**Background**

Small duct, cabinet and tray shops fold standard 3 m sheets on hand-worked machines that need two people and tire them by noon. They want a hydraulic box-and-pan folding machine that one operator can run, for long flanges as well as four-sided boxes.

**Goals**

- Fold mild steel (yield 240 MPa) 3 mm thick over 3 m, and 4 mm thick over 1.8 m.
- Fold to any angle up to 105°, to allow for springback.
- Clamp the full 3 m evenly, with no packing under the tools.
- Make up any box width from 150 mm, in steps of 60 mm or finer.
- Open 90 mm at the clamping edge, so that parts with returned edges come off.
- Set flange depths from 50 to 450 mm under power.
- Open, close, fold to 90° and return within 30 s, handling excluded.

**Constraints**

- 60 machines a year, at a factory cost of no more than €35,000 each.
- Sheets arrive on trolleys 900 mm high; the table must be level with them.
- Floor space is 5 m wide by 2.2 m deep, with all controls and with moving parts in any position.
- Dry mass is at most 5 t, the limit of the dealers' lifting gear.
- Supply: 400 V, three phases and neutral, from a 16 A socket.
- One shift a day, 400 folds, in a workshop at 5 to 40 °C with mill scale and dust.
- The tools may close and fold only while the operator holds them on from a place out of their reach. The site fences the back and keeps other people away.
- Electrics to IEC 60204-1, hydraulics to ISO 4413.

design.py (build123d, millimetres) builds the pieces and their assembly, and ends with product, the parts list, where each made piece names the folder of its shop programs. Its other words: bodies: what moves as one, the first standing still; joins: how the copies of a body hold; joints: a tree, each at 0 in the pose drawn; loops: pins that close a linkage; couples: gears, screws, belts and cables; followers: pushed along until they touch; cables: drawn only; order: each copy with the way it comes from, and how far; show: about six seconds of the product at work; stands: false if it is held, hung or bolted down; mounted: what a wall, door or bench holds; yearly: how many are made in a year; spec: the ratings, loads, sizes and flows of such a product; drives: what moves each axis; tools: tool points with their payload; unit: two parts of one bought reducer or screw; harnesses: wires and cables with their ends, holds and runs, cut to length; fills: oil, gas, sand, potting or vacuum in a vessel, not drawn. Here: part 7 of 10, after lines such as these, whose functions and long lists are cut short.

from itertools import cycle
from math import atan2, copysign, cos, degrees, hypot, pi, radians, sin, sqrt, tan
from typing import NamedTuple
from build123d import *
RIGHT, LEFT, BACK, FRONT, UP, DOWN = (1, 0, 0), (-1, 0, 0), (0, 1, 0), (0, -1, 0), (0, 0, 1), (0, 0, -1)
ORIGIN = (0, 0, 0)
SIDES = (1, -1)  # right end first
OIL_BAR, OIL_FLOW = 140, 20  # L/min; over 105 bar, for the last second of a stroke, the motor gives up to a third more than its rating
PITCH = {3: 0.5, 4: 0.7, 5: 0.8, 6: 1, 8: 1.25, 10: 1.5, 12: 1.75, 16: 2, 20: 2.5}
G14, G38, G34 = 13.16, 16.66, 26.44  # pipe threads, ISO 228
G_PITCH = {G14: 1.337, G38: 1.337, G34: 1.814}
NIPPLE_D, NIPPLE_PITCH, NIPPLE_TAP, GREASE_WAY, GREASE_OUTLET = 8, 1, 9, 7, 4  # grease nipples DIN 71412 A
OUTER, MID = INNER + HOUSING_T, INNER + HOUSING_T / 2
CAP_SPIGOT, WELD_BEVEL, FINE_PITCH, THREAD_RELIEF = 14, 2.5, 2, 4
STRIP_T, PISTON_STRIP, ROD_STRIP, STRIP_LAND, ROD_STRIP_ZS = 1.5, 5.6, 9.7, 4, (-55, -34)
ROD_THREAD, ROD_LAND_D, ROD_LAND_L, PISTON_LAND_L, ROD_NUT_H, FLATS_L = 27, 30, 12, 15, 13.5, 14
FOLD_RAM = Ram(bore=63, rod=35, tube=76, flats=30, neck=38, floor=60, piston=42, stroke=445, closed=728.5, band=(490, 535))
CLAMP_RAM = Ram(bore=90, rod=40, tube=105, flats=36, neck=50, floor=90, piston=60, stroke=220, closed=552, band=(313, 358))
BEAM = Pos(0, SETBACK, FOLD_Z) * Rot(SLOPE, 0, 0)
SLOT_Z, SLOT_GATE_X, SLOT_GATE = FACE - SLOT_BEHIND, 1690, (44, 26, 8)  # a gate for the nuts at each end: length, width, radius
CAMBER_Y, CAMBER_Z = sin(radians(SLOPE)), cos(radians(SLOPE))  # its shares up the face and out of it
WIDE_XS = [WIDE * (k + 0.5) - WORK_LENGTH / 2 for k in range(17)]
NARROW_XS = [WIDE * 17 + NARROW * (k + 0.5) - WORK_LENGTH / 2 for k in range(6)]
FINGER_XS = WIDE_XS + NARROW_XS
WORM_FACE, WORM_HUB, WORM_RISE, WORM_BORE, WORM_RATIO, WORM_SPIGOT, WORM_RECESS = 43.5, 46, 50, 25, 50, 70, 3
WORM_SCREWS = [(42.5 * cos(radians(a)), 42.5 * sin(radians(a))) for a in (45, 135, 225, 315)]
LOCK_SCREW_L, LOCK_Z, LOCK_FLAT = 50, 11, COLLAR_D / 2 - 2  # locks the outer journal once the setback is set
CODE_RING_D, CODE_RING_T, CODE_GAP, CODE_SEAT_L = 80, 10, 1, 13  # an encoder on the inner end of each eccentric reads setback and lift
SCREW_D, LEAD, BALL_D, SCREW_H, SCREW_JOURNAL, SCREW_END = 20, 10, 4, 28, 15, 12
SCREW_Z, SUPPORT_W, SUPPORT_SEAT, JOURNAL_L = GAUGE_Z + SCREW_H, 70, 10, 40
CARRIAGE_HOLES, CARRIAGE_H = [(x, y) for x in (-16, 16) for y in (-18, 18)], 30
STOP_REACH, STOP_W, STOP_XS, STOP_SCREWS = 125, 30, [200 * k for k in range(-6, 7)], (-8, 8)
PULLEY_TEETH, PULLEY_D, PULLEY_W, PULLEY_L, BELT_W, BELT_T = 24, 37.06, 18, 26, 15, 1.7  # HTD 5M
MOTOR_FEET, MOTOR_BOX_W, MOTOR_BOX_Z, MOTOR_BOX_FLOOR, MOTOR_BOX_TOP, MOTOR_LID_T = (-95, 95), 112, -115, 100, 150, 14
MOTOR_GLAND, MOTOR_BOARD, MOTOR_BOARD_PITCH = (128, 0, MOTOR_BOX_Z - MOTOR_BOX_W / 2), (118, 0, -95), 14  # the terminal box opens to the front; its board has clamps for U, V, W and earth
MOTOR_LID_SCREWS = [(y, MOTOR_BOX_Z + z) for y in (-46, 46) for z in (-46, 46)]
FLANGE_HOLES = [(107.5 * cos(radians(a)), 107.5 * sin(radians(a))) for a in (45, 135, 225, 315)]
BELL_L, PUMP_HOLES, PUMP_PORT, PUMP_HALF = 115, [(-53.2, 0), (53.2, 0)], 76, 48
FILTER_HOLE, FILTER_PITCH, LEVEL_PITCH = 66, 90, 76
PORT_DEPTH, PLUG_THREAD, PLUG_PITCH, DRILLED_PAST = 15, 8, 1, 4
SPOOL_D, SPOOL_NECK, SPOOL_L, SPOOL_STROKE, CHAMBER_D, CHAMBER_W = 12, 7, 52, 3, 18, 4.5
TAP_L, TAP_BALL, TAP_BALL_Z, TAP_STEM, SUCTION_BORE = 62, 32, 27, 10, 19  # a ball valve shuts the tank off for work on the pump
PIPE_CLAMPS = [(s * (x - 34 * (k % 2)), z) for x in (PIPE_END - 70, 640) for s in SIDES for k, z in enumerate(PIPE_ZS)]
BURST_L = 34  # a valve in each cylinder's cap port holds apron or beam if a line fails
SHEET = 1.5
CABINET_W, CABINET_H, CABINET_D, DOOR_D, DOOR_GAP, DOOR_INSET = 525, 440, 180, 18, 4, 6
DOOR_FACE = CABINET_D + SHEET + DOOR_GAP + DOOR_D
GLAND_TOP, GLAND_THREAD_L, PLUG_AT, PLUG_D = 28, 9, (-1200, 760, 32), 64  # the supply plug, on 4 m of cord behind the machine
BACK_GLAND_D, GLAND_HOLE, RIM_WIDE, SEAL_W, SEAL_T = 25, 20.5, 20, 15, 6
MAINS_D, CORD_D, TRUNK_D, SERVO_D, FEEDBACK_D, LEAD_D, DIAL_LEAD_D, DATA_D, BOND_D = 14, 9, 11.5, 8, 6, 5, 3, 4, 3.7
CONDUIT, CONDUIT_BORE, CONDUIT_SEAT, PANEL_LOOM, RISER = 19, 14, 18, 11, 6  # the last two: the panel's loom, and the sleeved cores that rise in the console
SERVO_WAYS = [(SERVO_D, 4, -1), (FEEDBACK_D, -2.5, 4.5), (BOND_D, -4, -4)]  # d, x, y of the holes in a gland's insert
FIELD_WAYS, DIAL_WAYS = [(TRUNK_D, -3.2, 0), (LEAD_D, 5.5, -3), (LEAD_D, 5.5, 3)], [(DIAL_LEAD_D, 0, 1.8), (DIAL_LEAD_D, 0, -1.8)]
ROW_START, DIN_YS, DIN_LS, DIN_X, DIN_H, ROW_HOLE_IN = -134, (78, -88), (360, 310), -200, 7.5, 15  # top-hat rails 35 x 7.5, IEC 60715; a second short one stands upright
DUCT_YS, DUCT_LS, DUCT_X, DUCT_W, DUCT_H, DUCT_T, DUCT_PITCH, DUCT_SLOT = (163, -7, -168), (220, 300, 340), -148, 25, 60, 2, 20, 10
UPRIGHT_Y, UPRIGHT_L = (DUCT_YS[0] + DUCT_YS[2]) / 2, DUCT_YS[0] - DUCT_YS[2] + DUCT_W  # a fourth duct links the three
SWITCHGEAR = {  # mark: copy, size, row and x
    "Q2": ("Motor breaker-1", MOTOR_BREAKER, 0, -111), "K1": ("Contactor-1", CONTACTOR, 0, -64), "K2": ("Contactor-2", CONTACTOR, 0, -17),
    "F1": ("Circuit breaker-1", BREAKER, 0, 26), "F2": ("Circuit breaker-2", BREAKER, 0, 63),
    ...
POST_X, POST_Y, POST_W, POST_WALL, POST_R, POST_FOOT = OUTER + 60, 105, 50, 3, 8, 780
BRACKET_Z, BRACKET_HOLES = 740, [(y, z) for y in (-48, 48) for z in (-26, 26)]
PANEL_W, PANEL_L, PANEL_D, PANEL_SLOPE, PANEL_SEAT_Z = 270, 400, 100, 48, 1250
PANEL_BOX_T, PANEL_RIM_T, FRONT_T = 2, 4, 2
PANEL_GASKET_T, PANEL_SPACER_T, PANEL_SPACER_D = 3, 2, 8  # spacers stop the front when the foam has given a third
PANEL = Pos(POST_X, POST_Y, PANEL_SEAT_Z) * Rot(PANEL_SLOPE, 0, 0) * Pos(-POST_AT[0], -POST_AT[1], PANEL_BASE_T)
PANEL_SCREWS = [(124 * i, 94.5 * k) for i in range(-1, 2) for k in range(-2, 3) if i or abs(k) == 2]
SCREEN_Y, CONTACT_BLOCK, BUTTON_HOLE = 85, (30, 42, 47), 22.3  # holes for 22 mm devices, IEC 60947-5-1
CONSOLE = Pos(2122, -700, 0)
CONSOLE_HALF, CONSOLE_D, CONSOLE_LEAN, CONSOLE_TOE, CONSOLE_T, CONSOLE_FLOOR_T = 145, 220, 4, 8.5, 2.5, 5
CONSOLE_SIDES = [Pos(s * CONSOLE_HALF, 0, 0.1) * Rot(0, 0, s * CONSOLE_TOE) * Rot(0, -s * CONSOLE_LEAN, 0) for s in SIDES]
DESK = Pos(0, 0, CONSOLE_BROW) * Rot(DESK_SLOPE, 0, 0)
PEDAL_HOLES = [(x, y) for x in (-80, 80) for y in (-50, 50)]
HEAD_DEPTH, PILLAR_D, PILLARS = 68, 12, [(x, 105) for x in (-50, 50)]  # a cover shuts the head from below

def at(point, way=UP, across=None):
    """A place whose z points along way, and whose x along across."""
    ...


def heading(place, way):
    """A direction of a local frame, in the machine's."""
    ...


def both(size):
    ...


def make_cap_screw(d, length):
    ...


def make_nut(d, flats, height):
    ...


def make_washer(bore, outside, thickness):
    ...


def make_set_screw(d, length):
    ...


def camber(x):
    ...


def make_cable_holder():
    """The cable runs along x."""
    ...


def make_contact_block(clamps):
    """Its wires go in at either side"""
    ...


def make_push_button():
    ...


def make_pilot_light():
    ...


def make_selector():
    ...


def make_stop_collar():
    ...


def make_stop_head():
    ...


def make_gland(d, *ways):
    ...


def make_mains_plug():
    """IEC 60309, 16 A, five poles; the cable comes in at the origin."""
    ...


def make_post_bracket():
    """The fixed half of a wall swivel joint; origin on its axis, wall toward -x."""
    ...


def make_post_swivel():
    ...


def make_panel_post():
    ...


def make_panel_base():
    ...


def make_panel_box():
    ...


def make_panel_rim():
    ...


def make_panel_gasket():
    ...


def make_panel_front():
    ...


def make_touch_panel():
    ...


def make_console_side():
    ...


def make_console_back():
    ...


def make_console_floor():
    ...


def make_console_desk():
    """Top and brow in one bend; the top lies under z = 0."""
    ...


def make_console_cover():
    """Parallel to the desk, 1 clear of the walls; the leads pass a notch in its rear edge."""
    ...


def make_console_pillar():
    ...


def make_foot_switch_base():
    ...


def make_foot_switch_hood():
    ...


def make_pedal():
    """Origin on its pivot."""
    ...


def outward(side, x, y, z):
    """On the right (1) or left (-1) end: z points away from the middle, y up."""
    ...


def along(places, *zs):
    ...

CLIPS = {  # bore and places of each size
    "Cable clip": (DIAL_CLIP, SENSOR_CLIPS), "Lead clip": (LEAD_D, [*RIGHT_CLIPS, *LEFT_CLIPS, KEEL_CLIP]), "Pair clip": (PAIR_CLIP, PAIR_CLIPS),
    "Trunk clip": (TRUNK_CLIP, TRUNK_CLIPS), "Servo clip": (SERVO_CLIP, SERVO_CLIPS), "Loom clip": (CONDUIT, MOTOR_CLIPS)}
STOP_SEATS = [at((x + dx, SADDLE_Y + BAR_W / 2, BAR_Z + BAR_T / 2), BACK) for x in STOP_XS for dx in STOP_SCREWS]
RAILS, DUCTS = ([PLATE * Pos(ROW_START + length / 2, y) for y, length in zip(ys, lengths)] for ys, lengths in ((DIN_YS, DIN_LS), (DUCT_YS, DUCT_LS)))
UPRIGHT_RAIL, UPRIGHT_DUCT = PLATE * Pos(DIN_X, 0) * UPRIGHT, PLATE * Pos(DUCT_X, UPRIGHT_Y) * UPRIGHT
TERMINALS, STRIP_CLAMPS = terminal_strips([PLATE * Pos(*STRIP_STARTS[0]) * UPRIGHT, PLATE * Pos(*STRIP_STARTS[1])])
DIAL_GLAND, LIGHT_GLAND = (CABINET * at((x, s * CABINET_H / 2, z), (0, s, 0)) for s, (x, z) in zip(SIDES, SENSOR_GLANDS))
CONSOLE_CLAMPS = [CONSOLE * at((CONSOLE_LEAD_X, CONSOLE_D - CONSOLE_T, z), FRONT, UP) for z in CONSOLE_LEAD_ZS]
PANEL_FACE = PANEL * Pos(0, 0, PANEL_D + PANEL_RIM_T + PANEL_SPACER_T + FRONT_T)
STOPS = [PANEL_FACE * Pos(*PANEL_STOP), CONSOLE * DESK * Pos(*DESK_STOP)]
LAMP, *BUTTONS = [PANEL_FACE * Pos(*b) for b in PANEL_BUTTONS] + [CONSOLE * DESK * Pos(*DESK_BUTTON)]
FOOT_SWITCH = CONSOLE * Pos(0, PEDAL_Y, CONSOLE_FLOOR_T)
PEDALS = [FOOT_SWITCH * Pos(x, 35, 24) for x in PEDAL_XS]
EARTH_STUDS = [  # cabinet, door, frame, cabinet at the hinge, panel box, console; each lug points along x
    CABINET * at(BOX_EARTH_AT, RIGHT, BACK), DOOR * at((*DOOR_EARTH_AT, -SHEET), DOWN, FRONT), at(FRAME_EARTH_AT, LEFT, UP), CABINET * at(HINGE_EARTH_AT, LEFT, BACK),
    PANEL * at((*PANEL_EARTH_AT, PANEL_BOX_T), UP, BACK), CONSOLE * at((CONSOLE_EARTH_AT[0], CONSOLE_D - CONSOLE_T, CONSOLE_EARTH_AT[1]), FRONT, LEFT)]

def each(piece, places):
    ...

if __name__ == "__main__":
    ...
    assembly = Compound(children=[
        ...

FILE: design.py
        DIAL_GLAND * make_gland(12, *DIAL_WAYS),  # Dial gland-1
        LIGHT_GLAND * make_gland(12, (LEAD_D, 0, 0)),  # Sensor gland-1
        *each(make_nut(12, 17, 5), [place * at((0, 0, -SHEET), DOWN) for place in (DIAL_GLAND, LIGHT_GLAND)]),  # Sensor gland nut
        at(PLUG_AT, LEFT) * make_mains_plug(),  # Mains plug-1

        Pos(POST_X, POST_Y, BRACKET_Z) * make_post_bracket(),  # Post bracket-1
        Pos(POST_X, POST_Y, BRACKET_Z) * make_post_swivel(),  # Post swivel-1
        *each(make_cap_screw(8, 25), [outward(1, OUTER + 12, POST_Y + y, BRACKET_Z + z) for y, z in BRACKET_HOLES]),  # Post bracket screw
        *each(make_set_screw(8, 10), [outward(1, POST_X + POST_W / 2 + 10, POST_Y + y, BRACKET_Z + 75) for y in (-9, 9)]),  # Post set screw
        Pos(POST_X, POST_Y, POST_FOOT) * make_panel_post(),  # Panel post-1
        PANEL * make_panel_base(),  # Panel base-1
        PANEL * make_panel_box(),  # Panel box-1
        PANEL * Pos(0, 0, PANEL_D) * make_panel_rim(),  # Panel rim-1
        PANEL * Pos(0, 0, PANEL_D + PANEL_RIM_T) * make_panel_gasket(),  # Panel gasket-1
        *each(make_washer(4.3, PANEL_SPACER_D, PANEL_SPACER_T), [PANEL * Pos(x, y, PANEL_D + PANEL_RIM_T) for x, y in PANEL_SCREWS]),  # Panel spacer
        PANEL_FACE * Pos(0, 0, -FRONT_T) * make_panel_front(),  # Panel front-1
        *each(make_cap_screw(4, 8), [PANEL_FACE * Pos(x, y) for x, y in PANEL_SCREWS]),  # Panel screw
        PANEL_FACE * Pos(0, SCREEN_Y) * make_touch_panel(),  # Touch panel-1
        LAMP * make_pilot_light(),  # Pilot light-1
        LAMP * Pos(0, 0, -FRONT_T) * make_contact_block(2),  # Lamp block-1
        *each(make_push_button(), [BUTTONS[0], BUTTONS[-1]]),  # Push button
        BUTTONS[1] * make_push_button(),  # Off button-1
        BUTTONS[2] * make_push_button(),  # Reset button-1
        *each(make_selector(), BUTTONS[3:6]),  # Selector
        *each(make_contact_block(2), along(BUTTONS[:3:2], -FRONT_T) + along(BUTTONS[-1:], -CONSOLE_T)),  # Button contacts
        BUTTONS[1] * Pos(0, 0, -FRONT_T) * make_contact_block(2),  # Off button contacts-1
        *each(make_contact_block(3), along(BUTTONS[3:6], -FRONT_T)),  # Selector contacts
        *each(make_stop_collar(), STOPS),  # Emergency stop collar
        *each(make_stop_head(), STOPS),  # Emergency stop head
        *each(make_contact_block(4), [place * Pos(0, 0, -t) for place, t in zip(STOPS, (FRONT_T, CONSOLE_T))]),  # Emergency stop contacts

        *each(make_console_side(), [CONSOLE * side for side in CONSOLE_SIDES]),  # Console side
        CONSOLE * Pos(0, CONSOLE_D, 0) * make_console_back(),  # Console back-1
        CONSOLE * make_console_floor(),  # Console floor-1
        CONSOLE * DESK * make_console_desk(),  # Console desk-1
        *each(make_console_pillar(), [CONSOLE * DESK * Pos(x, y, -HEAD_DEPTH) for x, y in PILLARS]),  # Console pillar
        CONSOLE * DESK * Pos(0, 0, -HEAD_DEPTH) * make_console_cover(),  # Console cover-1
        *each(make_cap_screw(6, 12), [CONSOLE * DESK * at((x, y, -HEAD_DEPTH - SHEET), DOWN) for x, y in PILLARS]),  # Console cover screw
        *each(make_cable_holder(), CONSOLE_CLAMPS),  # Cable clamp
        FOOT_SWITCH * make_foot_switch_base(),  # Foot switch base-1
        FOOT_SWITCH * make_foot_switch_hood(),  # Foot switch hood-1
        *each(make_pedal(), PEDALS),  # Pedal
        *each(make_cap_screw(4, 10), [FOOT_SWITCH * Pos(x, y, 6) for x, y in PEDAL_HOLES]),  # Foot switch screw
    ])


# The product

BLUE, GREY, YELLOW, PALE, DARK = "#2484c6 paint", "#c2c6ca paint", "#f2b62e paint", "#d3d7db paint", "#a2a4a8 paint"

BLACKENED, S235, S355, DC01, C45, ALLOY = "blackened steel", "mild steel S235", "structural steel S355", "steel DC01", "steel C45", "alloy steel 42CrMo4"
ENDS = ((1, 1, "right"), (2, -1, "left"))  # copy number, side, name
HOUSINGS, HINGE_BLOCKS = {1: "Right housing-1", 2: "Left housing-1"}, {1: "Right hinge block-1", 2: "Left hinge block-1"}
CYLINDERS = {"Fold": 0, "Clamp": 2}  # how many cylinders come before each kind


def made(material, finish, *names):
    return {name: {"folder": name.lower().replace(" ", "_"), "material": material, "finish": finish} for name in names}


def standard(size, *names, finish=BLACKENED):
    return {name: {"bought": size, "finish": finish} for name in names}


def unit(sold_as, material, finish, grams, *threads):
    return {"bought": sold_as, "material": material, "finish": finish, "grams": grams, "threads": [t for group in threads for t in group]}


def tapped(d, places, way, depth, pitch=None, male=False):
    return [{"male": male, "d": d, "pitch": pitch or {**PITCH, **G_PITCH}[d], "from": list(p), "to": list(Vector(p) + Vector(way) * depth)} for p in places]


def threaded(d, depth, pitch=None, places=(ORIGIN,)):
    return tapped(d, places, DOWN, depth, pitch, True)


def n(name, *numbers):
    return [f"{name}-{k}" for k in numbers]


def run(name, count, batch=1):
    """The copies of the first, second, ... batch of count."""
    return n(name, *range((batch - 1) * count + 1, batch * count + 1))


def nth(k, *names):
    return [f"{name}-{k}" for name in names]


def joined(how, first, others):
    return [[other, first, how] for other in others]


def put(copies, way=None, travel=100):
    step = {"put": [copies] if isinstance(copies, str) else copies}
    return {**step, "from": list(way), "travel": travel} if way else step


def led(copies, *moves):
    return {**put(copies), "path": [list(move) for move in moves]}


def wound(copies):  # a guide strip is curled into its groove, and an endless belt is laid slack over its pulleys and then tightened
    return {**put(copies), "in_place": "wound"}


def group(name, *steps):
    return {"group": name, "steps": list(steps)}


def joint(name, kind, on, moves, point, axis, limits=None, **more):
    return {"name": name, "type": kind, "on": on, "moves": moves, "at": list(point), "axis": list(axis), **({"range": limits} if limits else {}), **more}


def oil(start, end):
    return {"of": "mineral oil", "bar": OIL_BAR, "in": list(start), "out": list(end), "bore": 6}


def switched(flow, valve, open_at, shut_at, **more):
    return {**flow, "open": {valve: open_at}, "shut": {valve: shut_at}, "bore": 2, **more}


def shift(clamp=0, fold=0):
    """Pedals and spools change over; 1 sends the oil to the cap ends, -1 to the rod ends, and with neither the pump runs unloaded."""
    spools = {"clamp valve": clamp, "fold valve": fold, "unloading valve": abs(clamp + fold)}
    pedals = {"clamp pedal": PEDAL_PRESS * (clamp > 0), "fold pedal": PEDAL_PRESS * (fold > 0)}
    return {"move": {**{valve: way * SPOOL_STROKE for valve, way in spools.items()}, **pedals}, "seconds": 0.1}


def stroke_for(angle, pivot, base, pin):
    """How far a rod comes out while its pin swings about a pivot, forward if it hangs below it; points are y, z."""
    pivot, base, pin = Vector(pivot), Vector(base), Vector(pin)
    return round((pivot + (pin - pivot).rotate(Axis.Z, -angle) - base).length - (pin - base).length, 1)


def to_gate(x, legs=6):
    """From a finger along the cambered slot to the right gate."""
    xs = [x + (SLOT_GATE_X - x) * k / legs for k in range(legs + 1)]
    return [heading(BEAM, (b - a, 0, CAMBER_Z * (camber(b) - camber(a)))) for a, b in zip(xs, xs[1:])]


def seal_kit(kind, ram):
    bore, rod = ram.bore, ram.rod
    return {f"{kind} piston seal": unit(f"piston seal {bore} x {bore - 11} x 4.2, polyurethane slide ring on an NBR ring, 250 bar", "rubber NBR", "black rubber", round(bore / 14)),
            f"{kind} rod seal": unit(f"rod seal, U-ring {rod} x {rod + 10} x 7.5, polyurethane, 400 bar", "rubber PU", "#2a62c9 plastic", round(rod / 8)),
            f"{kind} rod wiper": unit(f"wiper {rod} x {rod + 8} x 5, polyurethane", "rubber PU", "black rubber", round(rod / 9)),
            f"{kind} gland O-ring": unit(f"O-ring {bore - 7} x 3.55, NBR 90", "rubber NBR", "black rubber", round(bore / 28)),
            **{f"{kind} {part} guide strip": {**unit(f"guide tape {width - 0.1:g} x {STRIP_T}, PTFE with bronze, for diameter {d}", "PTFE", "#7a5a3a plastic", round(d * width / 75)), "flexible": True}
               for part, d, width in (("piston", bore, PISTON_STRIP), ("rod", rod, ROD_STRIP))}}


def valve_kit(name, sold_as, body_grams, spool_grams):
    return {name: unit(sold_as, "cast iron", "#5aa9dc paint", body_grams), f"{name} spool": unit(sold_as, "bearing steel", "steel", spool_grams),
            f"{name} coil": unit(sold_as, "steel and copper", "zinc steel", 350), f"{name} plug": unit(sold_as, "PA6", "dark grey plastic", 22)}


def own(kind, k, *names):
    """Pieces of the right (1) or left (2) cylinder of a kind."""
    return nth(k, *[f"{kind} {name}" for name in names])


def barrel_body(kind, k):
    shared = k + CYLINDERS[kind]
    lugs = nth(k, "Fold cylinder eye", "Pin bush") if kind == "Fold" else run("Clamp cylinder ear", 2, k)
    return [*own(kind, k, "cylinder barrel", "cylinder cap", "cylinder gland", "gland O-ring", "rod seal", "rod wiper"), *run(f"{kind} rod guide strip", 2, k), *lugs,
            *run("Port boss", 2, shared), f"Burst valve-{shared}", *run("Hose bend", 2, shared)]


def rod_body(kind, k, pin):
    return [*own(kind, k, "cylinder rod", "piston", "piston seal"), *run(f"{kind} piston guide strip", 2, k),
            *nth(k + CYLINDERS[kind], "Rod O-ring", "Piston set screw", "Rod nut", "Rod fork"), *nth(pin, "Cylinder pin", "Circlip", "Grease nipple")]


def cylinder_steps(kind, k, place):
    """Built and tried on the bench: the rod goes into the welded barrel, then the gland over the rod."""
    out, back, side, across = (heading(place, way) for way in (UP, DOWN, RIGHT, FRONT))
    name, shared = f"{kind.lower()} cylinder {k}", k + CYLINDERS[kind]
    lugs = [put(f"Fold cylinder eye-{k}", back), put(f"Pin bush-{k}", side)] if kind == "Fold" else [put(run("Clamp cylinder ear", 2, k), back)]
    return [group(f"gland of {name}", put(own(kind, k, "cylinder gland")), put(own(kind, k, "gland O-ring"), back), put(own(kind, k, "rod seal"), out), put(own(kind, k, "rod wiper"), out),
                  wound(run(f"{kind} rod guide strip", 2, k))),
            group(f"rod of {name}", put(own(kind, k, "cylinder rod")), put(f"Rod O-ring-{shared}", back), put(own(kind, k, "piston"), back), put(f"Piston set screw-{shared}", across),
                  put(own(kind, k, "piston seal"), back), wound(run(f"{kind} piston guide strip", 2, k))),
            group(name, put(own(kind, k, "cylinder barrel")), put(run("Port boss", 2, shared), side), put(own(kind, k, "cylinder cap"), back), *lugs,
                  put(f"@rod of {name}", out, 600), put(f"@gland of {name}", out, 400), put(f"Rod nut-{shared}", out), put(f"Rod fork-{shared}", out))]


GE50 = "spherical plain bearing GE 50 UK, 50 x 75 x 35"
WORM_BOX = "worm gearbox 050, ratio 50, bore 25, input shaft 14, self-locking"
GUIDE = "profile rail and carriage 20, standard, 560 long, 17.8 kN"
BALL_SCREW = "ball screw and nut 20 x 10, thread 529 long, 11 kN"
SERVO_MOTOR = "AC servo motor 80 flange, 0.75 kW, 3000 rpm, with absolute encoder"
IDLER_PULLEY = "idler pulley HTD 5M, 24 teeth, 15 mm belt, on two ball bearings, bore 10"
PUMP_MOTOR = "IEC motor 112M B35, 4 kW, 1440 rpm, 400 V"
VANE_PUMP = "vane pump 14.1 cm3, SAE A, 210 bar, ports G3/4 and G3/8"
RELIEF_VALVE = "sandwich valve NG6, relief P to T, set to 140 bar, with knob and locknut"
REDUCING_VALVE = "sandwich valve NG6, proportional pressure reducing in P, 7 to 160 bar, lowest without current, solenoid 24 V dc 20 W, with amplifier plug 0 to 10 V"
WAY_VALVE = "solenoid directional valve NG6, 4/3 spring-centred, A and B to T at rest, 24 V dc 30 W, 60 L/min, with plugs"
UNLOADING_VALVE = "solenoid directional valve NG6, normally open, spring return, 24 V dc 30 W, 60 L/min, with plug and spool position monitoring"
BALL_VALVE = "ball valve G3/4, male and female, full bore, PTFE seats, with lever"
DOOR_HINGE, DOOR_LOCK = "lift-off cabinet hinge 60 x 12, one leaf to weld and one to screw on", "quarter-turn cabinet lock, M22, with lockable lever handle"
MAIN_SWITCH = "main switch 32 A 400 V, 3-pole, lockable, plate 64 x 64"
STOP_BUTTON = "emergency stop button 22 mm, 40 mm head, twist release"
INTERLOCK = "door interlock switch with sprung plunger, 2 NO, 24 V 3 A, body 30 x 16 x 50, with lead"
SWIVEL = "wall swivel joint for a support arm 50 x 50, with friction brake and stops"
FOOT_PEDALS = "double safety foot switch with hood, momentary, stops when let go or pressed through, 24 V 3 A, plug M12"
TRUNKING = dict(zip(("Top duct", "Middle duct", "Wiring duct", "Upright duct"),  # each with its lid, place and length
                    zip(("Top duct lid", "Middle duct lid", "Duct lid", "Upright duct lid"), (*DUCTS, UPRIGHT_DUCT), (*DUCT_LS, UPRIGHT_L))))

PIECES = {
    **made(S355, BLUE, "Right housing", "Left housing", "Bed web", "Bed deck", "Bed wall", "Bed sole", "Bed rib", "Bed riser", "Right hinge block", "Left hinge block",
           "Anchor lug", "Anchor boss", "Apron arm", "Jack lug", "Beam arm", "Lifting hook"),
    **made(S235, BLUE, "Foot", "Base rail", "Cross tie", "Motor pad", "Sheet support", "Gauge strut", "Gauge shelf", "Drive plate", "Cover spacer", "Hinge spacer", "Hinge thrust ring", "Bearing cover",
           "Tank trough", "Tank suction end", "Tank drain end", "Tank boss", "Tank rim", "Tank lid", "Manifold"),
    **made(DC01, BLUE, "Belt cover"),
    **made(S355, GREY, "Apron", "Beam face", "Beam belly", "Beam back", "Beam rib", "Truss tie", "Truss post"),
    **made(S355, "steel", "Tool rail"),
    **made(ALLOY, "steel", "Bed bar", "Apron blade", "Wide tip", "Narrow tip", "Hinge pin", "Cylinder pin", "Anchor pin", "Eccentric shaft"),
    **made(C45, BLACKENED, "Finger stem", "Outer cheek", "Inner cheek", "Dial hub", "Angle ring", "Gauge saddle", "Gauge stop", "Dial cap"),
    **made(S235, BLACKENED, "Servo mount", "Idler post"),
    **made(S235, "steel", "Gauge base", "Gauge bar", "Tank baffle"),
    **made("bronze CuAl10", "bronze", "Pivot bush"),
    **made("aluminium 5052-H32", "aluminium", "Angle scale"),
    **made("aluminium 5052-H32", "dark grey paint", "Rating plate"),
    **made("aluminium 6061-T6", "red paint", "Pointer"),
    **made("rubber NBR", "black rubber", "Tank gasket"),
    **made("foam", "black rubber", "Panel gasket"),
    **made(S235, "zinc steel", "Sensor bracket", "Slot cover", "Short pipe", "Long pipe"),
    **made(S235, YELLOW, "Guard stile", "Guard post", "Guard rail", "Guard mid rail", "Light beam plate"),
    **made(DC01, YELLOW, "Guard panel"),
    **made(DC01, PALE, "Cabinet", "Cabinet rim", "Cabinet door", "Panel box"),
    **made(S235, PALE, "Panel rim", "Panel post", "Plate standoff"),
    **made("galvanised steel DX51D", "zinc steel", "Mounting plate"),
    **made(DC01, "#6d7782 paint", "Panel front"),
    **made(DC01, DARK, "Console side", "Console back", "Console desk"),
    **made(S235, DARK, "Console floor"),
    **made(S355, BLUE, "Fold cylinder barrel", "Clamp cylinder barrel", "Fold cylinder cap", "Clamp cylinder cap", "Fold cylinder eye", "Clamp cylinder ear", "Port boss"),
    **made(C45, "steel", "Fold cylinder gland", "Clamp cylinder gland", "Fold piston", "Clamp piston"),
    **made(C45, "chrome", "Fold cylinder rod", "Clamp cylinder rod"),
    **made(C45, BLACKENED, "Rod fork"),
    **made(DC01, BLUE, "Belt cover end"),
    **made(S235, YELLOW, "Guard foot rail"),
    **made(S235, PALE, "Door switch bracket"),
    **made("aluminium 5052-H32", "black paint", "Door plate"),
    **made(DC01, DARK, "Console cover"),
    **made(S235, DARK, "Console pillar"),
    **made(S355, BLUE, "Hinge bridge", "Bed knee"),
    **made(S355, GREY, "Beam keel"),
    **made(S235, "zinc steel", "Middle pipe", "End pipe"),
    **made(S235, PALE, "Panel base"),
    **made(C45, BLACKENED, "Lock collar"),
    **made("aluminium 5052-H32", "white paint", "Warning plate"),
    **made(S235, BLUE, "Lead bar"),
    **standard("ISO4762 M4x8", "Panel screw", "Cable clip screw", "Switchgear screw", "Door hinge screw", "Scale screw"),
    **standard("CLINCH M4", "Door hinge nut", finish="zinc steel"),
    **standard("ISO4762 M4x10", "Foot switch screw"),
    **standard("ISO4762 M4x16", "Pointer screw"),
    **standard("ISO4762 M4x20", "Light beam screw", "Door switch screw", "Encoder head screw"),
    **standard("ISO4762 M4x25", "Junction block screw"),
    **standard("ISO4762 M5x12", "Sensor bracket screw"),
    **standard("ISO4762 M5x20", "Guide rail screw", "Terminal box screw"),
    **standard("ISO4762 M5x30", "Saddle screw", "Opening sensor screw"),
    **standard("ISO4762 M5x90", "Valve screw"),
    "Long valve screw": unit("socket screw M5 x 170, 12.9, of the bolt kit for an ISO 4401-03 valve on three sandwich plates", "alloy steel", BLACKENED, 28, threaded(5, 22, places=[(0, 0, -148)])),
    **standard("ISO4762 M6x12", "Mounting plate screw", "Console cover screw"),
    **standard("ISO4762 M6x16", "Bearing cover screw", "Servo screw", "Filter screw"),
    **standard("ISO4762 M6x20", "Servo mount screw"),
    **standard("ISO7380 M6x20", "Ball nut screw"),
    **standard("ISO4762 M6x25", "Dial cap screw"),
    **standard("ISO4762 M6x50", "Support screw", "Pipe clamp screw"),
    **standard("ISO4762 M6x60", "Gauge stop screw"),
    **standard("ISO4762 M8x16", "Cabinet screw"),
    **standard("ISO4762 M8x20", "Manifold screw"),
    **standard("ISO4762 M8x25", "Gearbox screw", "Gauge base screw", "Gauge bar screw", "Drive plate screw", "Belt cover screw", "Post bracket screw"),
    **standard("ISO4762 M8x50", "Collar screw"),
    **standard("ISO4762 M10x20", "Tip screw"),
    **standard("ISO4762 M10x25", "Pump screw"),
    **standard("ISO4762 M10x30", "Blade screw", "Guard screw"),
    **standard("ISO4762 M10x70", "Idler bolt"),
    **standard("ISO4762 M12x35", "Bed bar screw"),
    **standard("ISO4762 M12x70", "Stem bolt"),
    **standard("ISO4762 M16x80", "Cheek screw"),
    **standard("ISO4017 M6x10", "Door lock bolt", finish="zinc steel"),
    **standard("ISO10642 M6x16", "Lid bolt", finish="zinc steel"),
    **standard("ISO4017 M10x25", "Motor bolt", finish="zinc steel"),
    **standard("ISO4017 M12x30", "Flange bolt", finish="zinc steel"),
    **standard("ISO4017 M16x90", "Jack screw"),
    **standard("ISO4017 M20x70", "Apron bolt"),
    **standard("ISO4026 M4x5", "Servo set screw"),
    **standard("ISO4026 M4x10", "Pulley set screw", "Piston set screw", "Encoder set screw"),
    **standard("ISO4026 M6x8", "Handwheel set screw"),
    **standard("ISO4026 M8x10", "Post set screw"),
    **standard("ISO4026 M8x16", "Dial set screw", "Coupling set screw"),
    **standard("ISO4026 M16x35", "Hinge set screw"),
    **standard("ISO4026 M16x25", "Levelling screw"),
    **standard("ISO7089 M6", "Servo mount washer", "Gauge stop washer"),
    **standard("ISO7089 M20", "Apron washer"),
    **standard("ISO4032 M6", "Earth nut", finish="zinc steel"),
    **standard("ISO4032 M10", "Level gauge nut", "Idler nut", finish="zinc steel"),
    **standard("ISO4032 M16", "Jack nut"),
    **standard("ISO4032 M20", "Crowning nut", finish="zinc steel"),
    **standard("ISO2338 25x100", "Cheek dowel", finish="steel"),
    "Side dowel": unit("hardened dowel pin ISO 8734, 20 m6 x 70", "bearing steel", "steel", 172),
    "Pivot shim": unit("pack of shim washers DIN 988, 75 x 95, made up to the gap", "spring steel", "steel", 100),
    "Circlip": {**unit("shaft circlip DIN 471 30 x 1.5", "spring steel", BLACKENED, 3.3), "flexible": True},
    "Eccentric key": unit("parallel key DIN 6885 A 8 x 7 x 70", C45, "steel", 30),
    "Pulley key": unit("parallel key DIN 6885 A 4 x 4 x 45", C45, "steel", 5.5),
    "Grease nipple": unit("cone-head grease nipple M8 x 1, DIN 71412", "zinc steel", "zinc steel", 4.4, threaded(NIPPLE_D, 5.5, NIPPLE_PITCH)),
    "T-nut": unit("T-slot nut DIN 508, slot 14, M12", C45, BLACKENED, 35, tapped(12, [(0, 0, -8)], UP, 16)),
    "Hinge bearing outer ring": unit(GE50, "bearing steel", "steel", 270),
    "Hinge bearing inner ring": unit(GE50, "bearing steel", "steel", 290),
    **seal_kit("Fold", FOLD_RAM),
    **seal_kit("Clamp", CLAMP_RAM),
    "Rod O-ring": unit("O-ring 25 x 2.65, NBR 90", "rubber NBR", "black rubber", 0.6),
    "Rod nut": unit("thin nut ISO 8675 M27 x 2", "steel", BLACKENED, 90, tapped(ROD_THREAD, [ORIGIN], UP, ROD_NUT_H, FINE_PITCH)),
    "Pin bush": unit("wrapped bronze bush ISO 3547, 30 x 34 x 40, with grease pockets", "phosphor bronze", "bronze", 70),
    "Worm gearbox case": unit(WORM_BOX, "aluminium", "#1f58c0 paint", 2100, *[tapped(8, [(s * WORM_FACE, y, z) for y, z in WORM_SCREWS], (-s, 0, 0), 14) for s in SIDES]),
    "Worm gearbox cover": unit(WORM_BOX, "aluminium", "aluminium", 50),
    "Worm gearbox wheel": unit(WORM_BOX, "cast iron and bronze", BLACKENED, 900),
    "Worm gearbox worm": unit(WORM_BOX, "steel", "steel", 420),
    "Handwheel": unit("spoked handwheel 125 with handle, keyed bore 14", "bakelite", "black plastic", 270, tapped(6, [(-15, 0, 6)], RIGHT, 8)),
    "Setback lock screw": unit("socket head screw M12 x 45 with brass tip", "steel", BLACKENED, 60, threaded(12, LOCK_SCREW_L - 5)),
    "Clamping lever": unit("clamping lever 45, stud M6 x 16", "zinc", "black paint", 35, threaded(6, 16, places=[(0, 0, 16)])),
    "Proximity sensor": unit("inductive sensor M12, flush, 2 mm, PNP 24 V", "brass", "chrome", 30, threaded(12, 45, 1)),
    "Opening sensor": unit("inclination sensor, two channels, 0.05 degrees, 24 V, IP67", "aluminium", "black paint", 150),
    "Setback encoder ring": unit("magnet ring for an absolute angle encoder, 60 x 80 x 10, on a steel hub", "steel", BLACKENED, 165, tapped(4, [(CODE_RING_D / 2, 0, CODE_RING_T / 2)], LEFT, 10)),
    "Setback encoder head": unit("sensor head of an absolute magnetic angle encoder, gap 1 mm, two channels, 0.2 degrees, 24 V, IP67", "aluminium", "black paint", 40),
    "Sensor nut": unit("sensor nut M12 x 1", "brass", "chrome", 4, tapped(12, [ORIGIN], UP, 4, 1)),
    **{name: unit(f"cable P-clip {bore}, hole 4.5", "PA6", "white plastic", round(0.5 + bore / 10, 1)) for name, (bore, _) in CLIPS.items()},
    "Cable clamp": unit(f"self-adhesive cable clamp {RISER}, base 28 x 28", "PA6", "white plastic", 3),
    "Tie mount": unit("self-adhesive mount for a cable tie, 19 x 19", "PA6", "white plastic", 0.8),
    "Grommet": unit("cable grommet for a 12 hole in a 2 wall, bore 5", "rubber", "black rubber", 1),
    "Junction block": unit("junction box with twelve sockets M12, five poles, freely assigned, and its trunk cable; 24 V, 2 A a port, IP67", "PA6", "black plastic", 260),
    "Gauge buffer": unit("self-adhesive buffer ring 32 x 21 x 8, 90 Shore A", "rubber PU", "#c9a24a plastic", 4),
    "Guide rail": unit(GUIDE, "bearing steel", "steel", 1240),
    "Guide carriage": unit(GUIDE, "bearing steel", "steel", 300, tapped(5, [(x, y, CARRIAGE_H) for x, y in CARRIAGE_HOLES], DOWN, 8)),
    "Fixed support": unit("ball screw bearing block BK15, with its angular contact pair", C45, BLACKENED, 580),
    "Free support": unit("ball screw bearing block BF15, with its ball bearing", C45, BLACKENED, 400),
    "Ball screw": unit(BALL_SCREW, "bearing steel", "steel", 1330, threaded(SCREW_JOURNAL, 15, 1, [(0, 0, JOURNAL_L)])),
    "Ball nut": unit(BALL_SCREW, "bearing steel", "steel", 360),
    "Ball screw locknut": unit("bearing locknut M15 x 1", C45, BLACKENED, 19, tapped(SCREW_JOURNAL, [ORIGIN], UP, 10, 1)),
    "Servo motor case": unit(SERVO_MOTOR, "aluminium and steel", "black paint", 2090),
    "Servo motor shaft": unit(SERVO_MOTOR, C45, "steel", 310),
    "Servo pulley": unit("timing pulley HTD 5M, 24 teeth, 15 mm belt, keyed bore 19", "aluminium", "aluminium", 45, tapped(4, [(15, 0, PULLEY_L - 5)], LEFT, 5.5)),
    "Screw pulley": unit("timing pulley HTD 5M, 24 teeth, 15 mm belt, keyed bore 12", "aluminium", "aluminium", 57, tapped(4, [(15, 0, PULLEY_L - 5)], LEFT, 9)),
    "Servo belt": unit("timing belt HTD 480-5M-15", "rubber", "black rubber", 28),
    "Cross belt": unit("timing belt HTD 4530-5M-15", "rubber", "black rubber", 260),
    "Idler wheel": unit(IDLER_PULLEY, "aluminium", "aluminium", 45),
    "Idler hub": unit(IDLER_PULLEY, "bearing steel", "steel", 40),
    "Pump motor case": unit(PUMP_MOTOR, "aluminium", BLUE, 22750, tapped(20, [MOTOR_GLAND], UP, GLAND_THREAD_L, 1.5), tapped(5, [(MOTOR_BOX_TOP, y, z) for y, z in MOTOR_LID_SCREWS], LEFT, 10)),
    "Terminal box lid": unit("terminal box lid of the IEC motor 112M, with its gasket", "aluminium", BLUE, 250),
    "Pump motor shaft": unit(PUMP_MOTOR, C45, "steel", 8400),
    "Bell housing": unit("bell housing 250, IEC 112 to SAE A, with barred windows", "aluminium", BLUE, 1600, tapped(12, [(x, y, 0) for x, y in FLANGE_HOLES], UP, 16), tapped(10, [(x, y, BELL_L) for x, y in PUMP_HOLES], DOWN, 18)),
    "Pump coupling": unit("jaw coupling 28, keyed bores 28 and 15.88, 160 N m", "aluminium", "aluminium", 600, tapped(8, [(-32.5, 0, 22)], RIGHT, 18.5)),
    "Vane pump case": unit(VANE_PUMP, "cast iron", "steel", 4275, tapped(G34, [(0, -PUMP_HALF, PUMP_PORT)], BACK, 17), tapped(G38, [(0, PUMP_HALF, PUMP_PORT)], FRONT, 14)),
    "Vane pump shaft": unit(VANE_PUMP, "steel", "steel", 130),
    "Drain plug": unit("screw plug G3/4 with seal", "steel", "zinc steel", 80, threaded(G34, 14)),
    "Filler breather": unit("filler breather G3/4, 10 micron", "steel", "chrome", 220, threaded(G34, 14)),
    "Return filter": unit("tank-top return filter 40 L/min, G3/8, 10 micron", "aluminium", "aluminium", 450, tapped(G38, [(50, 0, 22)], LEFT, 14)),
    "Oil level gauge": unit("sight glass for a tank wall, two hollow bolts M10, 76 apart", "aluminium", "aluminium", 113, threaded(10, 16, places=[(0, y, 0) for y in both(LEVEL_PITCH)])),
    "Counterbalance valve": unit("sandwich valve NG6, counterbalance A B, 60 L/min", "steel", "zinc steel", 1200),
    "Pilot check valve": unit("sandwich valve NG6, pilot-operated check A B, 60 L/min", "steel", "zinc steel", 900),
    "Overload valve": unit("sandwich valve NG6, relief B to T, set to 160 bar", "steel", "zinc steel", 1100),
    "Reducing valve": unit(REDUCING_VALVE, "steel", "zinc steel", 1480),
    "Burst valve": unit("hose burst valve G3/8 in a male and female body, shuts at 22 L/min, 350 bar", "steel", "zinc steel", 95, threaded(G38, 12), tapped(G38, [(0, 0, BURST_L)], DOWN, PORT_DEPTH)),
    "Relief valve": unit(RELIEF_VALVE, "steel", "zinc steel", 1100),
    "Relief valve knob": unit(RELIEF_VALVE, "PA6", "#d8452c plastic", 22),
    **valve_kit("Directional valve", WAY_VALVE, 1100, 120),
    **valve_kit("Unloading valve", UNLOADING_VALVE, 980, 80),
    "Valve O-ring": unit("O-ring 9.25 x 1.78, NBR 90", "rubber NBR", "black rubber", 0.1),
    "Throttle valve": unit("needle throttle valve with cutting-ring ends 16, lockable knob, 350 bar", "steel", BLACKENED, 420),
    "Suction valve body": unit(BALL_VALVE, "brass", "chrome", 280, threaded(G34, 12), tapped(G34, [(0, 0, TAP_L)], DOWN, 16)),
    "Suction valve ball": unit(BALL_VALVE, "brass", "chrome", 130),
    "Pressure gauge": unit("pressure gauge 63, 0 to 250 bar, on a stem G1/4", "stainless steel", "chrome", 320, threaded(G14, 12)),
    "Pressure switch": unit("electronic pressure switch G1/4, 0 to 250 bar, with analogue output 4 to 20 mA, 24 V", "steel", "zinc steel", 100, threaded(G14, 12)),
    "Gallery plug": unit("taper screw plug DIN 906 M8 x 1, with thread sealant", "steel", "zinc steel", 2.5, threaded(8, 8, 1)),
    "End plug": unit("screw plug G1/4 with seal", "steel", "zinc steel", 20, threaded(G14, 12)),
    "Suction strainer": unit("suction strainer G3/4, 125 micron, 30 L/min", "stainless steel", "steel", 180, threaded(G34, 12)),
    "Pipe tee": unit("cutting-ring tee 16 with a crimped hose end", "steel", "zinc steel", 280),
    "Pipe union": unit("cutting-ring union 16 with a crimped hose end", "steel", "zinc steel", 200),
    "Pipe clamp half": unit("pipe clamp half DIN 3015-1, group 2, tube 16", "PP", "#dfe3da plastic", 13),
    "Hose elbow": unit("adjustable elbow G3/8 with a crimped hose end", "steel", "zinc steel", 190, threaded(G38, 12)),
    "Hose bend": unit("stud fitting G3/8 with a crimped hose end bent 90 degrees", "steel", "zinc steel", 180, threaded(G38, 12)),
    "Hose stud": unit("stud fitting G3/8 with a crimped hose end", "steel", "zinc steel", 150, threaded(G38, 12)),
    "Suction elbow": unit("adjustable elbow G3/4 with a crimped hose end", "steel", "zinc steel", 380, threaded(G34, 12)),
    "Suction stud": unit("stud fitting G3/4 with a crimped hose end", "steel", "zinc steel", 260, threaded(G34, 12)),
    "Light beam sensor": unit("photoelectric safety sensor 50 x 50, through beam, 24 V, plug M12", "aluminium", "aluminium", 90),
    "Door hinge pin half": unit(DOOR_HINGE, S235, PALE, 40),
    "Door hinge socket half": unit(DOOR_HINGE, S235, PALE, 30),
    "Door lock body": unit(DOOR_LOCK, "zinc", "chrome", 45, threaded(22, 20, 1.5)),
    "Door lock spindle": unit(DOOR_LOCK, "zinc", "chrome", 20, tapped(6, [(0, 0, CABINET_D - DOOR_FACE - 2.8)], UP, 11.8)),
    "Door lock cam": unit("ramped cam 48 x 26 for a quarter-turn lock, square 8", "steel", "zinc steel", 17),
    "Door lock nut": unit("panel nut M22 x 1.5", "steel", "zinc steel", 10, tapped(22, [ORIGIN], UP, 5, 1.5)),
    "Main switch plate": unit(MAIN_SWITCH, "ABS V0", "yellow plastic", 35, threaded(22, 12, 1.5)),
    "Main switch knob": unit(MAIN_SWITCH, "PA6", "red plastic", 20),
    "Main switch contacts": unit("contact block of the main switch, 32 A 400 V, 3-pole, with neutral terminal", "PA6", "black plastic", 170, tapped(22, [ORIGIN], DOWN, 14, 1.5)),
    "Door switch": unit(INTERLOCK, "PA6", "dark grey plastic", 35),
    "Door switch plunger": unit(INTERLOCK, "acetal (POM)", "red plastic", 2),
    **{name: unit(f"top-hat rail 35 x 7.5, {length} long", "steel", "zinc steel", round(0.36 * length)) for name, length in zip(("DIN rail", "Short DIN rail"), DIN_LS)},
    **{name: unit(f"slotted wiring duct 25 x 60, {length} long", "PVC", "grey plastic", round(0.28 * length)) for name, (_, _, length) in TRUNKING.items()},
    **{lid: unit(f"lid for a wiring duct 25, {length} long", "PVC", "grey plastic", round(0.065 * length)) for lid, _, length in TRUNKING.values()},
    "End clamp": unit("snap-on end clamp 8 for a top-hat rail", "PA6", "dark grey plastic", 8),
    "Motor breaker": unit("motor protection circuit breaker 6.3 to 10 A, 400 V, 3-pole, clamps for two wires", "PA6", "grey plastic", 280),
    "Contactor": unit("contactor 12 A 400 V, 3-pole, with 1 NO and a mirror contact, coil 24 V dc with suppressor, clamps for two wires", "PA6", "dark grey plastic", 360),
    "Circuit breaker": unit("miniature circuit breaker C6, 2-pole, 230 V, clamps for two wires", "PA6", "white plastic", 220),
    "Safety relay": unit("safety relay 24 V, two channels, 3 NO", "PA6", "yellow plastic", 190),
    "Safety controller": unit("configurable safety controller 24 V, 16 inputs, 8 analogue inputs, 4 safe outputs of 2 A", "PA6", "yellow plastic", 320),
    "Power supply": unit("rail power supply 230 V to 24 V dc, 10 A", "aluminium", "aluminium", 600),
    "Controller": unit("programmable controller 24 V, 14 inputs, 10 outputs of 2 A, analogue input and output, pulse output", "PC-ABS V0", "dark grey plastic", 420),
    "Terminal": unit("hybrid rail terminal 4 mm2, 32 A, screw clamp at the side, push-in at the front", "PA6", "grey plastic", 9),
    "Earth terminal": unit("hybrid rail earth terminal 4 mm2", "PA6", "#7fae2e plastic", 14),
    "Signal terminal": unit("hybrid rail terminal 1.5 mm2, 17 A, screw clamp at the side, push-in at the front", "PA6", "grey plastic", 4),
    "Signal earth terminal": unit("hybrid rail earth terminal 1.5 mm2", "PA6", "#7fae2e plastic", 6),
    "Distributor": unit("push-in distribution block for a rail, 8 x 1.5 mm2, 17 A", "PA6", "red plastic", 16),
    "Common distributor": unit("push-in distribution block for a rail, 16 x 1.5 mm2, 17 A", "PA6", "#1f3fa0 plastic", 30),
    **{f"{name} fuse": unit(f"rail fuse terminal with a fuse 5 x 20, {amps} A slow", "PA6", "black plastic", 14) for name, amps in (("Valve", 5), ("Control", 3.15), ("Sensor", 2))},
    "Servo drive": unit("servo amplifier 230 V, 5 A, with overload protection and safe torque off", "aluminium", "black paint", 1100),
    "Earth stud": unit("weld-on earth stud M6 x 10, collar 12", S235, "copper", 4, threaded(6, 10, places=[(0, 0, 12)])),
    "Earth lug": unit("crimp ring lug M6, up to 2.5 mm2, bare", "copper", "tin", 1.5),
    "Earth washer": unit("serrated lock washer DIN 6798 A 6.4", "spring steel", "zinc steel", 0.4),
    "Switchgear lock washer": unit("serrated lock washer DIN 6798 A 4.3", "spring steel", "zinc steel", 0.2),
    "Door seal": unit("self-adhesive sealing strip 15 x 6, EPDM sponge", "foam", "black rubber", 30),
    "Mains plug": unit("mains plug IEC 60309, 400 V 16 A, five poles", "PA6", "red plastic", 160),
    **{name: unit(f"cable gland M20 x 1.5, for a cable of {d}", "PA6", "black plastic", 10, threaded(20, GLAND_THREAD_L, 1.5)) for name, d in (("Cable gland", CORD_D), ("Mains gland", MAINS_D))},
    "Conduit gland": unit(f"straight fitting M20 x 1.5 for corrugated conduit {CONDUIT}", "PA6", "black plastic", 10, threaded(20, GLAND_THREAD_L, 1.5)),
    "Gland nut": unit("gland locknut M20 x 1.5", "PA6", "black plastic", 2, tapped(20, [ORIGIN], UP, 5, 1.5)),
    **{f"{name} cable gland": unit(f"cable gland M25 x 1.5, with an insert for cables of {', '.join(str(d) for d, _, _ in ways)}", "PA6", "black plastic", 18, threaded(BACK_GLAND_D, GLAND_THREAD_L, 1.5))
       for name, ways in (("Servo", SERVO_WAYS), ("Field", FIELD_WAYS))},
    "Back gland nut": unit("gland locknut M25 x 1.5", "brass", "chrome", 12, tapped(BACK_GLAND_D, [ORIGIN], UP, 5, 1.5)),
    "Sensor gland": unit(f"cable gland M12 x 1.5, for a cable of {LEAD_D}", "PA6", "white plastic", 4, threaded(12, GLAND_THREAD_L, 1.5)),
    "Dial gland": unit(f"cable gland M12 x 1.5, with an insert for two cables of {DIAL_LEAD_D}", "PA6", "white plastic", 4, threaded(12, GLAND_THREAD_L, 1.5)),
    "Sensor gland nut": unit("gland locknut M12 x 1.5", "PA6", "white plastic", 1, tapped(12, [ORIGIN], UP, 5, 1.5)),
    "Post bracket": unit(SWIVEL, "aluminium", PALE, 950),
    "Post swivel": unit(SWIVEL, "aluminium", PALE, 700, tapped(8, [(36, y, 75) for y in (-9, 9)], LEFT, 11)),
    "Panel spacer": unit("spacer ring 4.3 x 8 x 2", "steel", "zinc steel", 0.6),
    "Touch panel": unit("touch panel 7 inch, cut-out 197 x 141, 24 V 6 W", "PC-ABS V0", "dark grey plastic", 800),
    **{name: unit(f"push button 22 mm, momentary, flush, {colour}", "PA6", f"{shade} plastic", 12, threaded(22, 12, 1.5))
       for name, colour, shade in (("Push button", "green", "#2f8f5b"), ("Off button", "red", "#c8322c"), ("Reset button", "blue", "#2f8fc0"))},
    "Selector": unit("selector head 22 mm, three positions", "PA6", "black plastic", 15, threaded(22, 12, 1.5)),
    "Pilot light": unit("indicator head 22 mm, white lens", "PC", "white plastic", 10, threaded(22, 12, 1.5)),
    "Lamp block": unit("LED block for an indicator head, 24 V 0.4 W, clamps for two wires", "PA6", "grey plastic", 25, tapped(22, [ORIGIN], DOWN, 14, 1.5)),
    **{f"{name} contacts": unit(f"contact block for a {kind}, 24 V, clamps for two wires", "PA6", "grey plastic", 25, tapped(22, [ORIGIN], DOWN, 14, 1.5))
       for name, kind in (("Button", "push button, 1 NO"), ("Off button", "push button, 1 NC"), ("Selector", "selector, 2 NO with a common pole"))},
    "Emergency stop collar": unit(STOP_BUTTON, "PA6", "yellow plastic", 14, threaded(22, 12, 1.5)),
    "Emergency stop head": unit(STOP_BUTTON, "PA6", "red plastic", 14),
    "Emergency stop contacts": unit("contact block for an emergency stop, 2 NC, 24 V", "PA6", "grey plastic", 30, tapped(22, [ORIGIN], DOWN, 14, 1.5)),
    "Foot switch base": unit(FOOT_PEDALS, "aluminium", "dark grey paint", 700),
    "Foot switch hood": unit(FOOT_PEDALS, "aluminium", "#d9641e paint", 600),
    "Pedal": unit(FOOT_PEDALS, "PA6", "dark grey plastic", 60),
}

TIPS = run("Wide tip", len(WIDE_XS)) + run("Narrow tip", len(NARROW_XS))
FINGERS, CLAMPS = len(FINGER_XS), len(PIPE_CLAMPS)
UPPER_ROW, LOWER_ROW = ([copy for copy, _, row, _ in SWITCHGEAR.values() if row == k] for k in (0, 1))
UPRIGHT_STRIP, UPPER_STRIP = ([t.copy for t in TERMINALS if t.strip == k] + run("End clamp", 2, k + 1) for k in (0, 1))
EARTH_SETS = {k: nth(k, "Earth stud", "Earth lug", "Earth washer", "Earth nut") for k in range(1, len(EARTH_STUDS) + 1)}
CLIP_COPIES = [copy for name, (_, places) in CLIPS.items() for copy in run(name, len(places))]
CLIP_SCREWS = dict(zip(CLIP_COPIES, run("Cable clip screw", len(CLIP_COPIES))))
*HOUSING_CLIPS, BEAM_CLIP = run("Lead clip", len(CLIPS["Lead clip"][1]))
BEAM_BOX = nth(1, "Beam face", "Tool rail", "Beam belly", "Beam keel", "Beam back")
GUARD_RAILS = ("Guard rail", "Guard mid rail", "Guard foot rail")
VALVE_UNITS = {  # body, spool, coils and plugs
    **{name: [*nth(k, "Directional valve", "Directional valve spool"), *run("Directional valve coil", 2, k), *run("Directional valve plug", 2, k)] for k, name in enumerate(("fold valve", "clamp valve"), 1)},
    "unloading valve": nth(1, "Unloading valve", "Unloading valve spool", "Unloading valve coil", "Unloading valve plug")}
INNER_PIPES, OUTER_PIPES = (["Long pipe-1", second, *n("Long pipe", 2, 3), *run("Short pipe", 4)] for second in nth(1, "Middle pipe", "End pipe"))  # at the tees and at the unions
PANEL_HEADS = [*nth(1, "Pilot light", "Push button", "Off button", "Reset button"), *run("Selector", 3)]

PANEL_BLOCKS = [*nth(1, "Lamp block", "Off button contacts"), *run("Button contacts", 2), *run("Selector contacts", 3)]

BODIES = {
    "frame": ["Right housing-1"],  # the pedal console, bolted to the floor, and the mains plug, which lies free on it, count to it too
    "apron": ["Apron-1", *run("Apron blade", 8), *run("Blade screw", 40), *run("Apron bolt", 8), *run("Apron washer", 8), *run("Hinge bearing inner ring", 4), *run("Scale screw", 2),
              *[c for k in (1, 2) for c in nth(k, "Apron arm", "Jack lug", "Jack screw", "Jack nut", "Hinge pin", "Hinge set screw", "Hinge spacer", "Hinge thrust ring")],
              *run("Pin bush", 2, 2), *run("Dial cap screw", 3), *nth(1, "Dial hub", "Dial set screw", "Dial cap", "Angle scale")],
    "angle ring": [*nth(1, "Angle ring", "Pointer", "Pointer screw"), *run("Clamping lever", 2)],
    "clamping beam": [*BEAM_BOX, *run("Beam rib", 4), *nth(1, "Truss tie", "Truss post", "Crowning nut", "Rating plate", "Warning plate", "Opening sensor"), *run("Beam arm", 2), *run("Lifting hook", 2),
                      *run("Pivot bush", 2), *TIPS, *run("Finger stem", FINGERS), *run("Tip screw", 3 * FINGERS), *run("T-nut", FINGERS), *run("Stem bolt", FINGERS), *run("Pin bush", 2, 4),
                      *run("Opening sensor screw", 2), BEAM_CLIP, CLIP_SCREWS[BEAM_CLIP]],
    **{f"{end} eccentric": [*nth(k, "Eccentric shaft", "Eccentric key", "Worm gearbox wheel", "Setback encoder ring", "Encoder set screw"), f"Grease nipple-{8 + k}", *run("Pivot shim", 2 if s > 0 else 0)]
       for k, s, end in ENDS},
    **{f"{end} handwheel": nth(k, "Worm gearbox worm", "Handwheel", "Handwheel set screw") for k, _, end in ENDS},
    **{f"{end} {kind.lower()} barrel": barrel_body(kind, k) for kind in CYLINDERS for k, _, end in ENDS},
    **{f"{end} fold rod": rod_body("Fold", k, 3 * k - 2) for k, _, end in ENDS},
    **{f"{end} clamp rod": rod_body("Clamp", k, 3 * k) for k, _, end in ENDS},
    "back gauge": ["Gauge bar-1", *run("Gauge saddle", 2), *run("Guide carriage", 2), *run("Ball nut", 2), *run("Ball nut screw", 8), *run("Saddle screw", 8),
                   *run("Gauge bar screw", 4), *run("Gauge stop", len(STOP_XS)), *run("Gauge stop washer", len(STOP_SEATS)), *run("Gauge stop screw", len(STOP_SEATS))],
    "right ball screw": [*nth(1, "Ball screw", "Ball screw locknut", "Pulley key"), *run("Screw pulley", 2), *run("Pulley set screw", 2)],
    "left ball screw": [*nth(2, "Ball screw", "Ball screw locknut", "Pulley key"), *nth(3, "Screw pulley", "Pulley set screw")],
    "servo rotor": nth(1, "Servo motor shaft", "Servo pulley", "Servo set screw"),
    "idler": ["Idler wheel-1"],
    "pump rotor": nth(1, "Pump motor shaft", "Pump coupling", "Coupling set screw", "Vane pump shaft"),
    **{name: [spool] for name, (_, spool, *_) in VALVE_UNITS.items()},
    "suction valve": ["Suction valve ball-1"],
    "cabinet door": [*nth(1, "Cabinet door", "Door lock body", "Door lock nut", "Door plate"), *run("Door hinge socket half", 2), *EARTH_SETS[2]],
    "door lock": nth(1, "Door lock spindle", "Door lock cam", "Door lock bolt"),
    "main switch": ["Main switch knob-1"],
    "door switch": ["Door switch plunger-1"],
    "control panel": [*nth(1, "Post swivel", "Panel post", "Panel base", "Panel box", "Panel rim", "Panel gasket", "Panel front", "Touch panel", "Emergency stop collar", "Emergency stop contacts"),
                      *run("Post set screw", 2), *run("Panel spacer", len(PANEL_SCREWS)), *run("Panel screw", len(PANEL_SCREWS)), *PANEL_HEADS, *PANEL_BLOCKS, *EARTH_SETS[5], *run("Tie mount", 4, 2)],
    "panel stop": ["Emergency stop head-1"],
    "console stop": ["Emergency stop head-2"],
    "clamp pedal": ["Pedal-1"],
    "fold pedal": ["Pedal-2"],
}

JOINS = [  # the welds are MAG, and fillets unless an edge is bevelled; on sheet under 3 mm, TIG
    *[j for k in (1, 2) for j in (
        *joined("weld", HOUSINGS[k], [*run("Foot", 2, k), *run("Base rail", 2), *nth(1, "Bed web", "Bed deck", "Bed wall"), f"Anchor boss-{k}"]),
        *joined("weld", f"Hinge bridge-{k}", [HINGE_BLOCKS[k], "Bed deck-1", HOUSINGS[k]]),
        *joined("weld", f"Bed knee-{k}", ["Bed web-1", "Bed deck-1", HOUSINGS[k]]),
        *joined("weld", f"Gauge strut-{k}", ["Bed wall-1", f"Gauge shelf-{k}"]),
        *joined("weld", f"Apron arm-{k}", [f"Jack lug-{k}"]),
        *joined("weld", f"Beam arm-{k}", [*BEAM_BOX, f"Lifting hook-{k}"]),
        *joined("weld", f"Fold cylinder cap-{k}", nth(k, "Fold cylinder barrel", "Fold cylinder eye")),
        *joined("weld", f"Clamp cylinder cap-{k}", [f"Clamp cylinder barrel-{k}", *run("Clamp cylinder ear", 2, k)]),
        *joined("weld", f"Fold cylinder barrel-{k}", run("Port boss", 2, k)),
        *joined("weld", f"Clamp cylinder barrel-{k}", run("Port boss", 2, k + 2)),
        *joined("press", f"Fold cylinder eye-{k}", [f"Pin bush-{k}"]),
        *joined("press", f"Apron arm-{k}", [f"Pin bush-{k + 2}"]),
        *joined("press", f"Beam arm-{k}", [f"Pivot bush-{k}", f"Pin bush-{k + 6}"]),
        *joined("press", HINGE_BLOCKS[k], [f"Hinge bearing outer ring-{2 * k - 1}"]),
        *joined("press", HOUSINGS[k], [f"Hinge bearing outer ring-{2 * k}", f"Cheek dowel-{k}", *run("Side dowel", 2, k), f"Pin bush-{k + 4}"]),
        *joined("weld", f"Base rail-{k}", run("Cross tie", 4)),
        *joined("weld", f"Cross tie-{k + 2}", ["Motor pad-1"]),
        *joined("weld", f"Guard stile-{k}", [*nth(k, *GUARD_RAILS), *run("Guard panel", 2, k)]),
        *joined("weld", f"Guard post-{k}", [*nth(k, *GUARD_RAILS), *run("Guard panel", 2, k), f"Light beam plate-{k}"]),
        *[[*own(kind, k, "rod seal", "cylinder gland"), "snap"] for kind in CYLINDERS],
        *joined("snap", f"Guard foot rail-{k}", run("Grommet", 2, k)),
        *joined("glue", f"Guard panel-{2 * k}", run("Tie mount", 2, k + 4)),
        *joined("glue", f"Free support-{k}", [f"Gauge buffer-{2 * k - 1}"]),
        *joined("glue", f"Fixed support-{k}", [f"Gauge buffer-{2 * k}"]),
        *joined("weld", f"Console side-{k}", nth(1, "Console floor", "Console back", "Console desk")))],
    *joined("weld", "Bed deck-1", [*nth(1, "Bed web", "Bed wall", "Bed riser"), *HINGE_BLOCKS.values(), *run("Sheet support", 6), *run("Gauge shelf", 2)]),
    *joined("weld", "Bed web-1", ["Bed sole-1", *run("Bed rib", 4)]),
    *joined("weld", "Bed sole-1", ["Bed wall-1", *run("Bed rib", 4)]),
    *joined("weld", "Bed riser-1", HINGE_BLOCKS.values()),
    *joined("weld", "Bed wall-1", ["Lead bar-1"]),
    *joined("weld", "Base rail-2", [*run("Anchor lug", 2), "Tank trough-1"]),
    *joined("weld", "Beam face-1", [*nth(1, "Tool rail", "Beam back", "Truss tie"), *run("Beam rib", 4)]),
    *joined("weld", "Beam belly-1", nth(1, "Tool rail", "Beam keel")),
    *joined("weld", "Beam keel-1", ["Beam back-1", *run("Beam rib", 4)]),
    *joined("weld", "Truss tie-1", ["Truss post-1"]),
    *joined("glue", "Beam face-1", nth(1, "Rating plate", "Warning plate")),
    *joined("weld", "Tank trough-1", [*nth(1, "Tank suction end", "Tank drain end", "Tank baffle", "Tank rim"), *run("Cross tie", 2)]),
    *joined("weld", "Tank suction end-1", ["Tank boss-1", "Tank boss-3", "Tank rim-1"]),
    *joined("weld", "Tank drain end-1", ["Tank boss-2", "Tank rim-1"]),
    *joined("weld", "Tank lid-1", ["Tank boss-4"]),
    *joined("weld", "Belt cover-1", [*run("Cover spacer", 4), *run("Belt cover end", 2)]),
    *joined("weld", "Cabinet-1", [*nth(1, "Cabinet rim", "Door switch bracket"), *n("Earth stud", 1, 4), *run("Plate standoff", 4)]),
    *joined("glue", "Cabinet-1", run("Tie mount", 4)),
    *joined("weld", HOUSINGS[1], ["Earth stud-3"]),
    *joined("press", "Cabinet-1", run("Door hinge nut", 4)),  # clinched: the sheet flows into an undercut of the nut
    *joined("weld", "Cabinet door-1", ["Earth stud-2", *run("Door hinge socket half", 2)]),
    *joined("glue", "Cabinet door-1", ["Door plate-1"]),
    *joined("glue", "Cabinet rim-1", ["Door seal-1"]),
    *joined("snap", "DIN rail-1", UPPER_ROW + UPPER_STRIP),
    *joined("snap", "Short DIN rail-1", [*LOWER_ROW, "End clamp-5"]),
    *joined("snap", "Short DIN rail-2", UPRIGHT_STRIP),
    *[[*nth(1, lid, duct), "snap"] for duct, (lid, _, _) in TRUNKING.items()],
    *joined("weld", "Panel box-1", [*nth(1, "Panel base", "Panel rim"), "Earth stud-5"]),
    *joined("glue", "Panel box-1", ["Tie mount-5"]),
    *joined("glue", "Panel front-1", n("Tie mount", 6, 7, 8)),
    *joined("weld", "Panel base-1", ["Panel post-1"]),
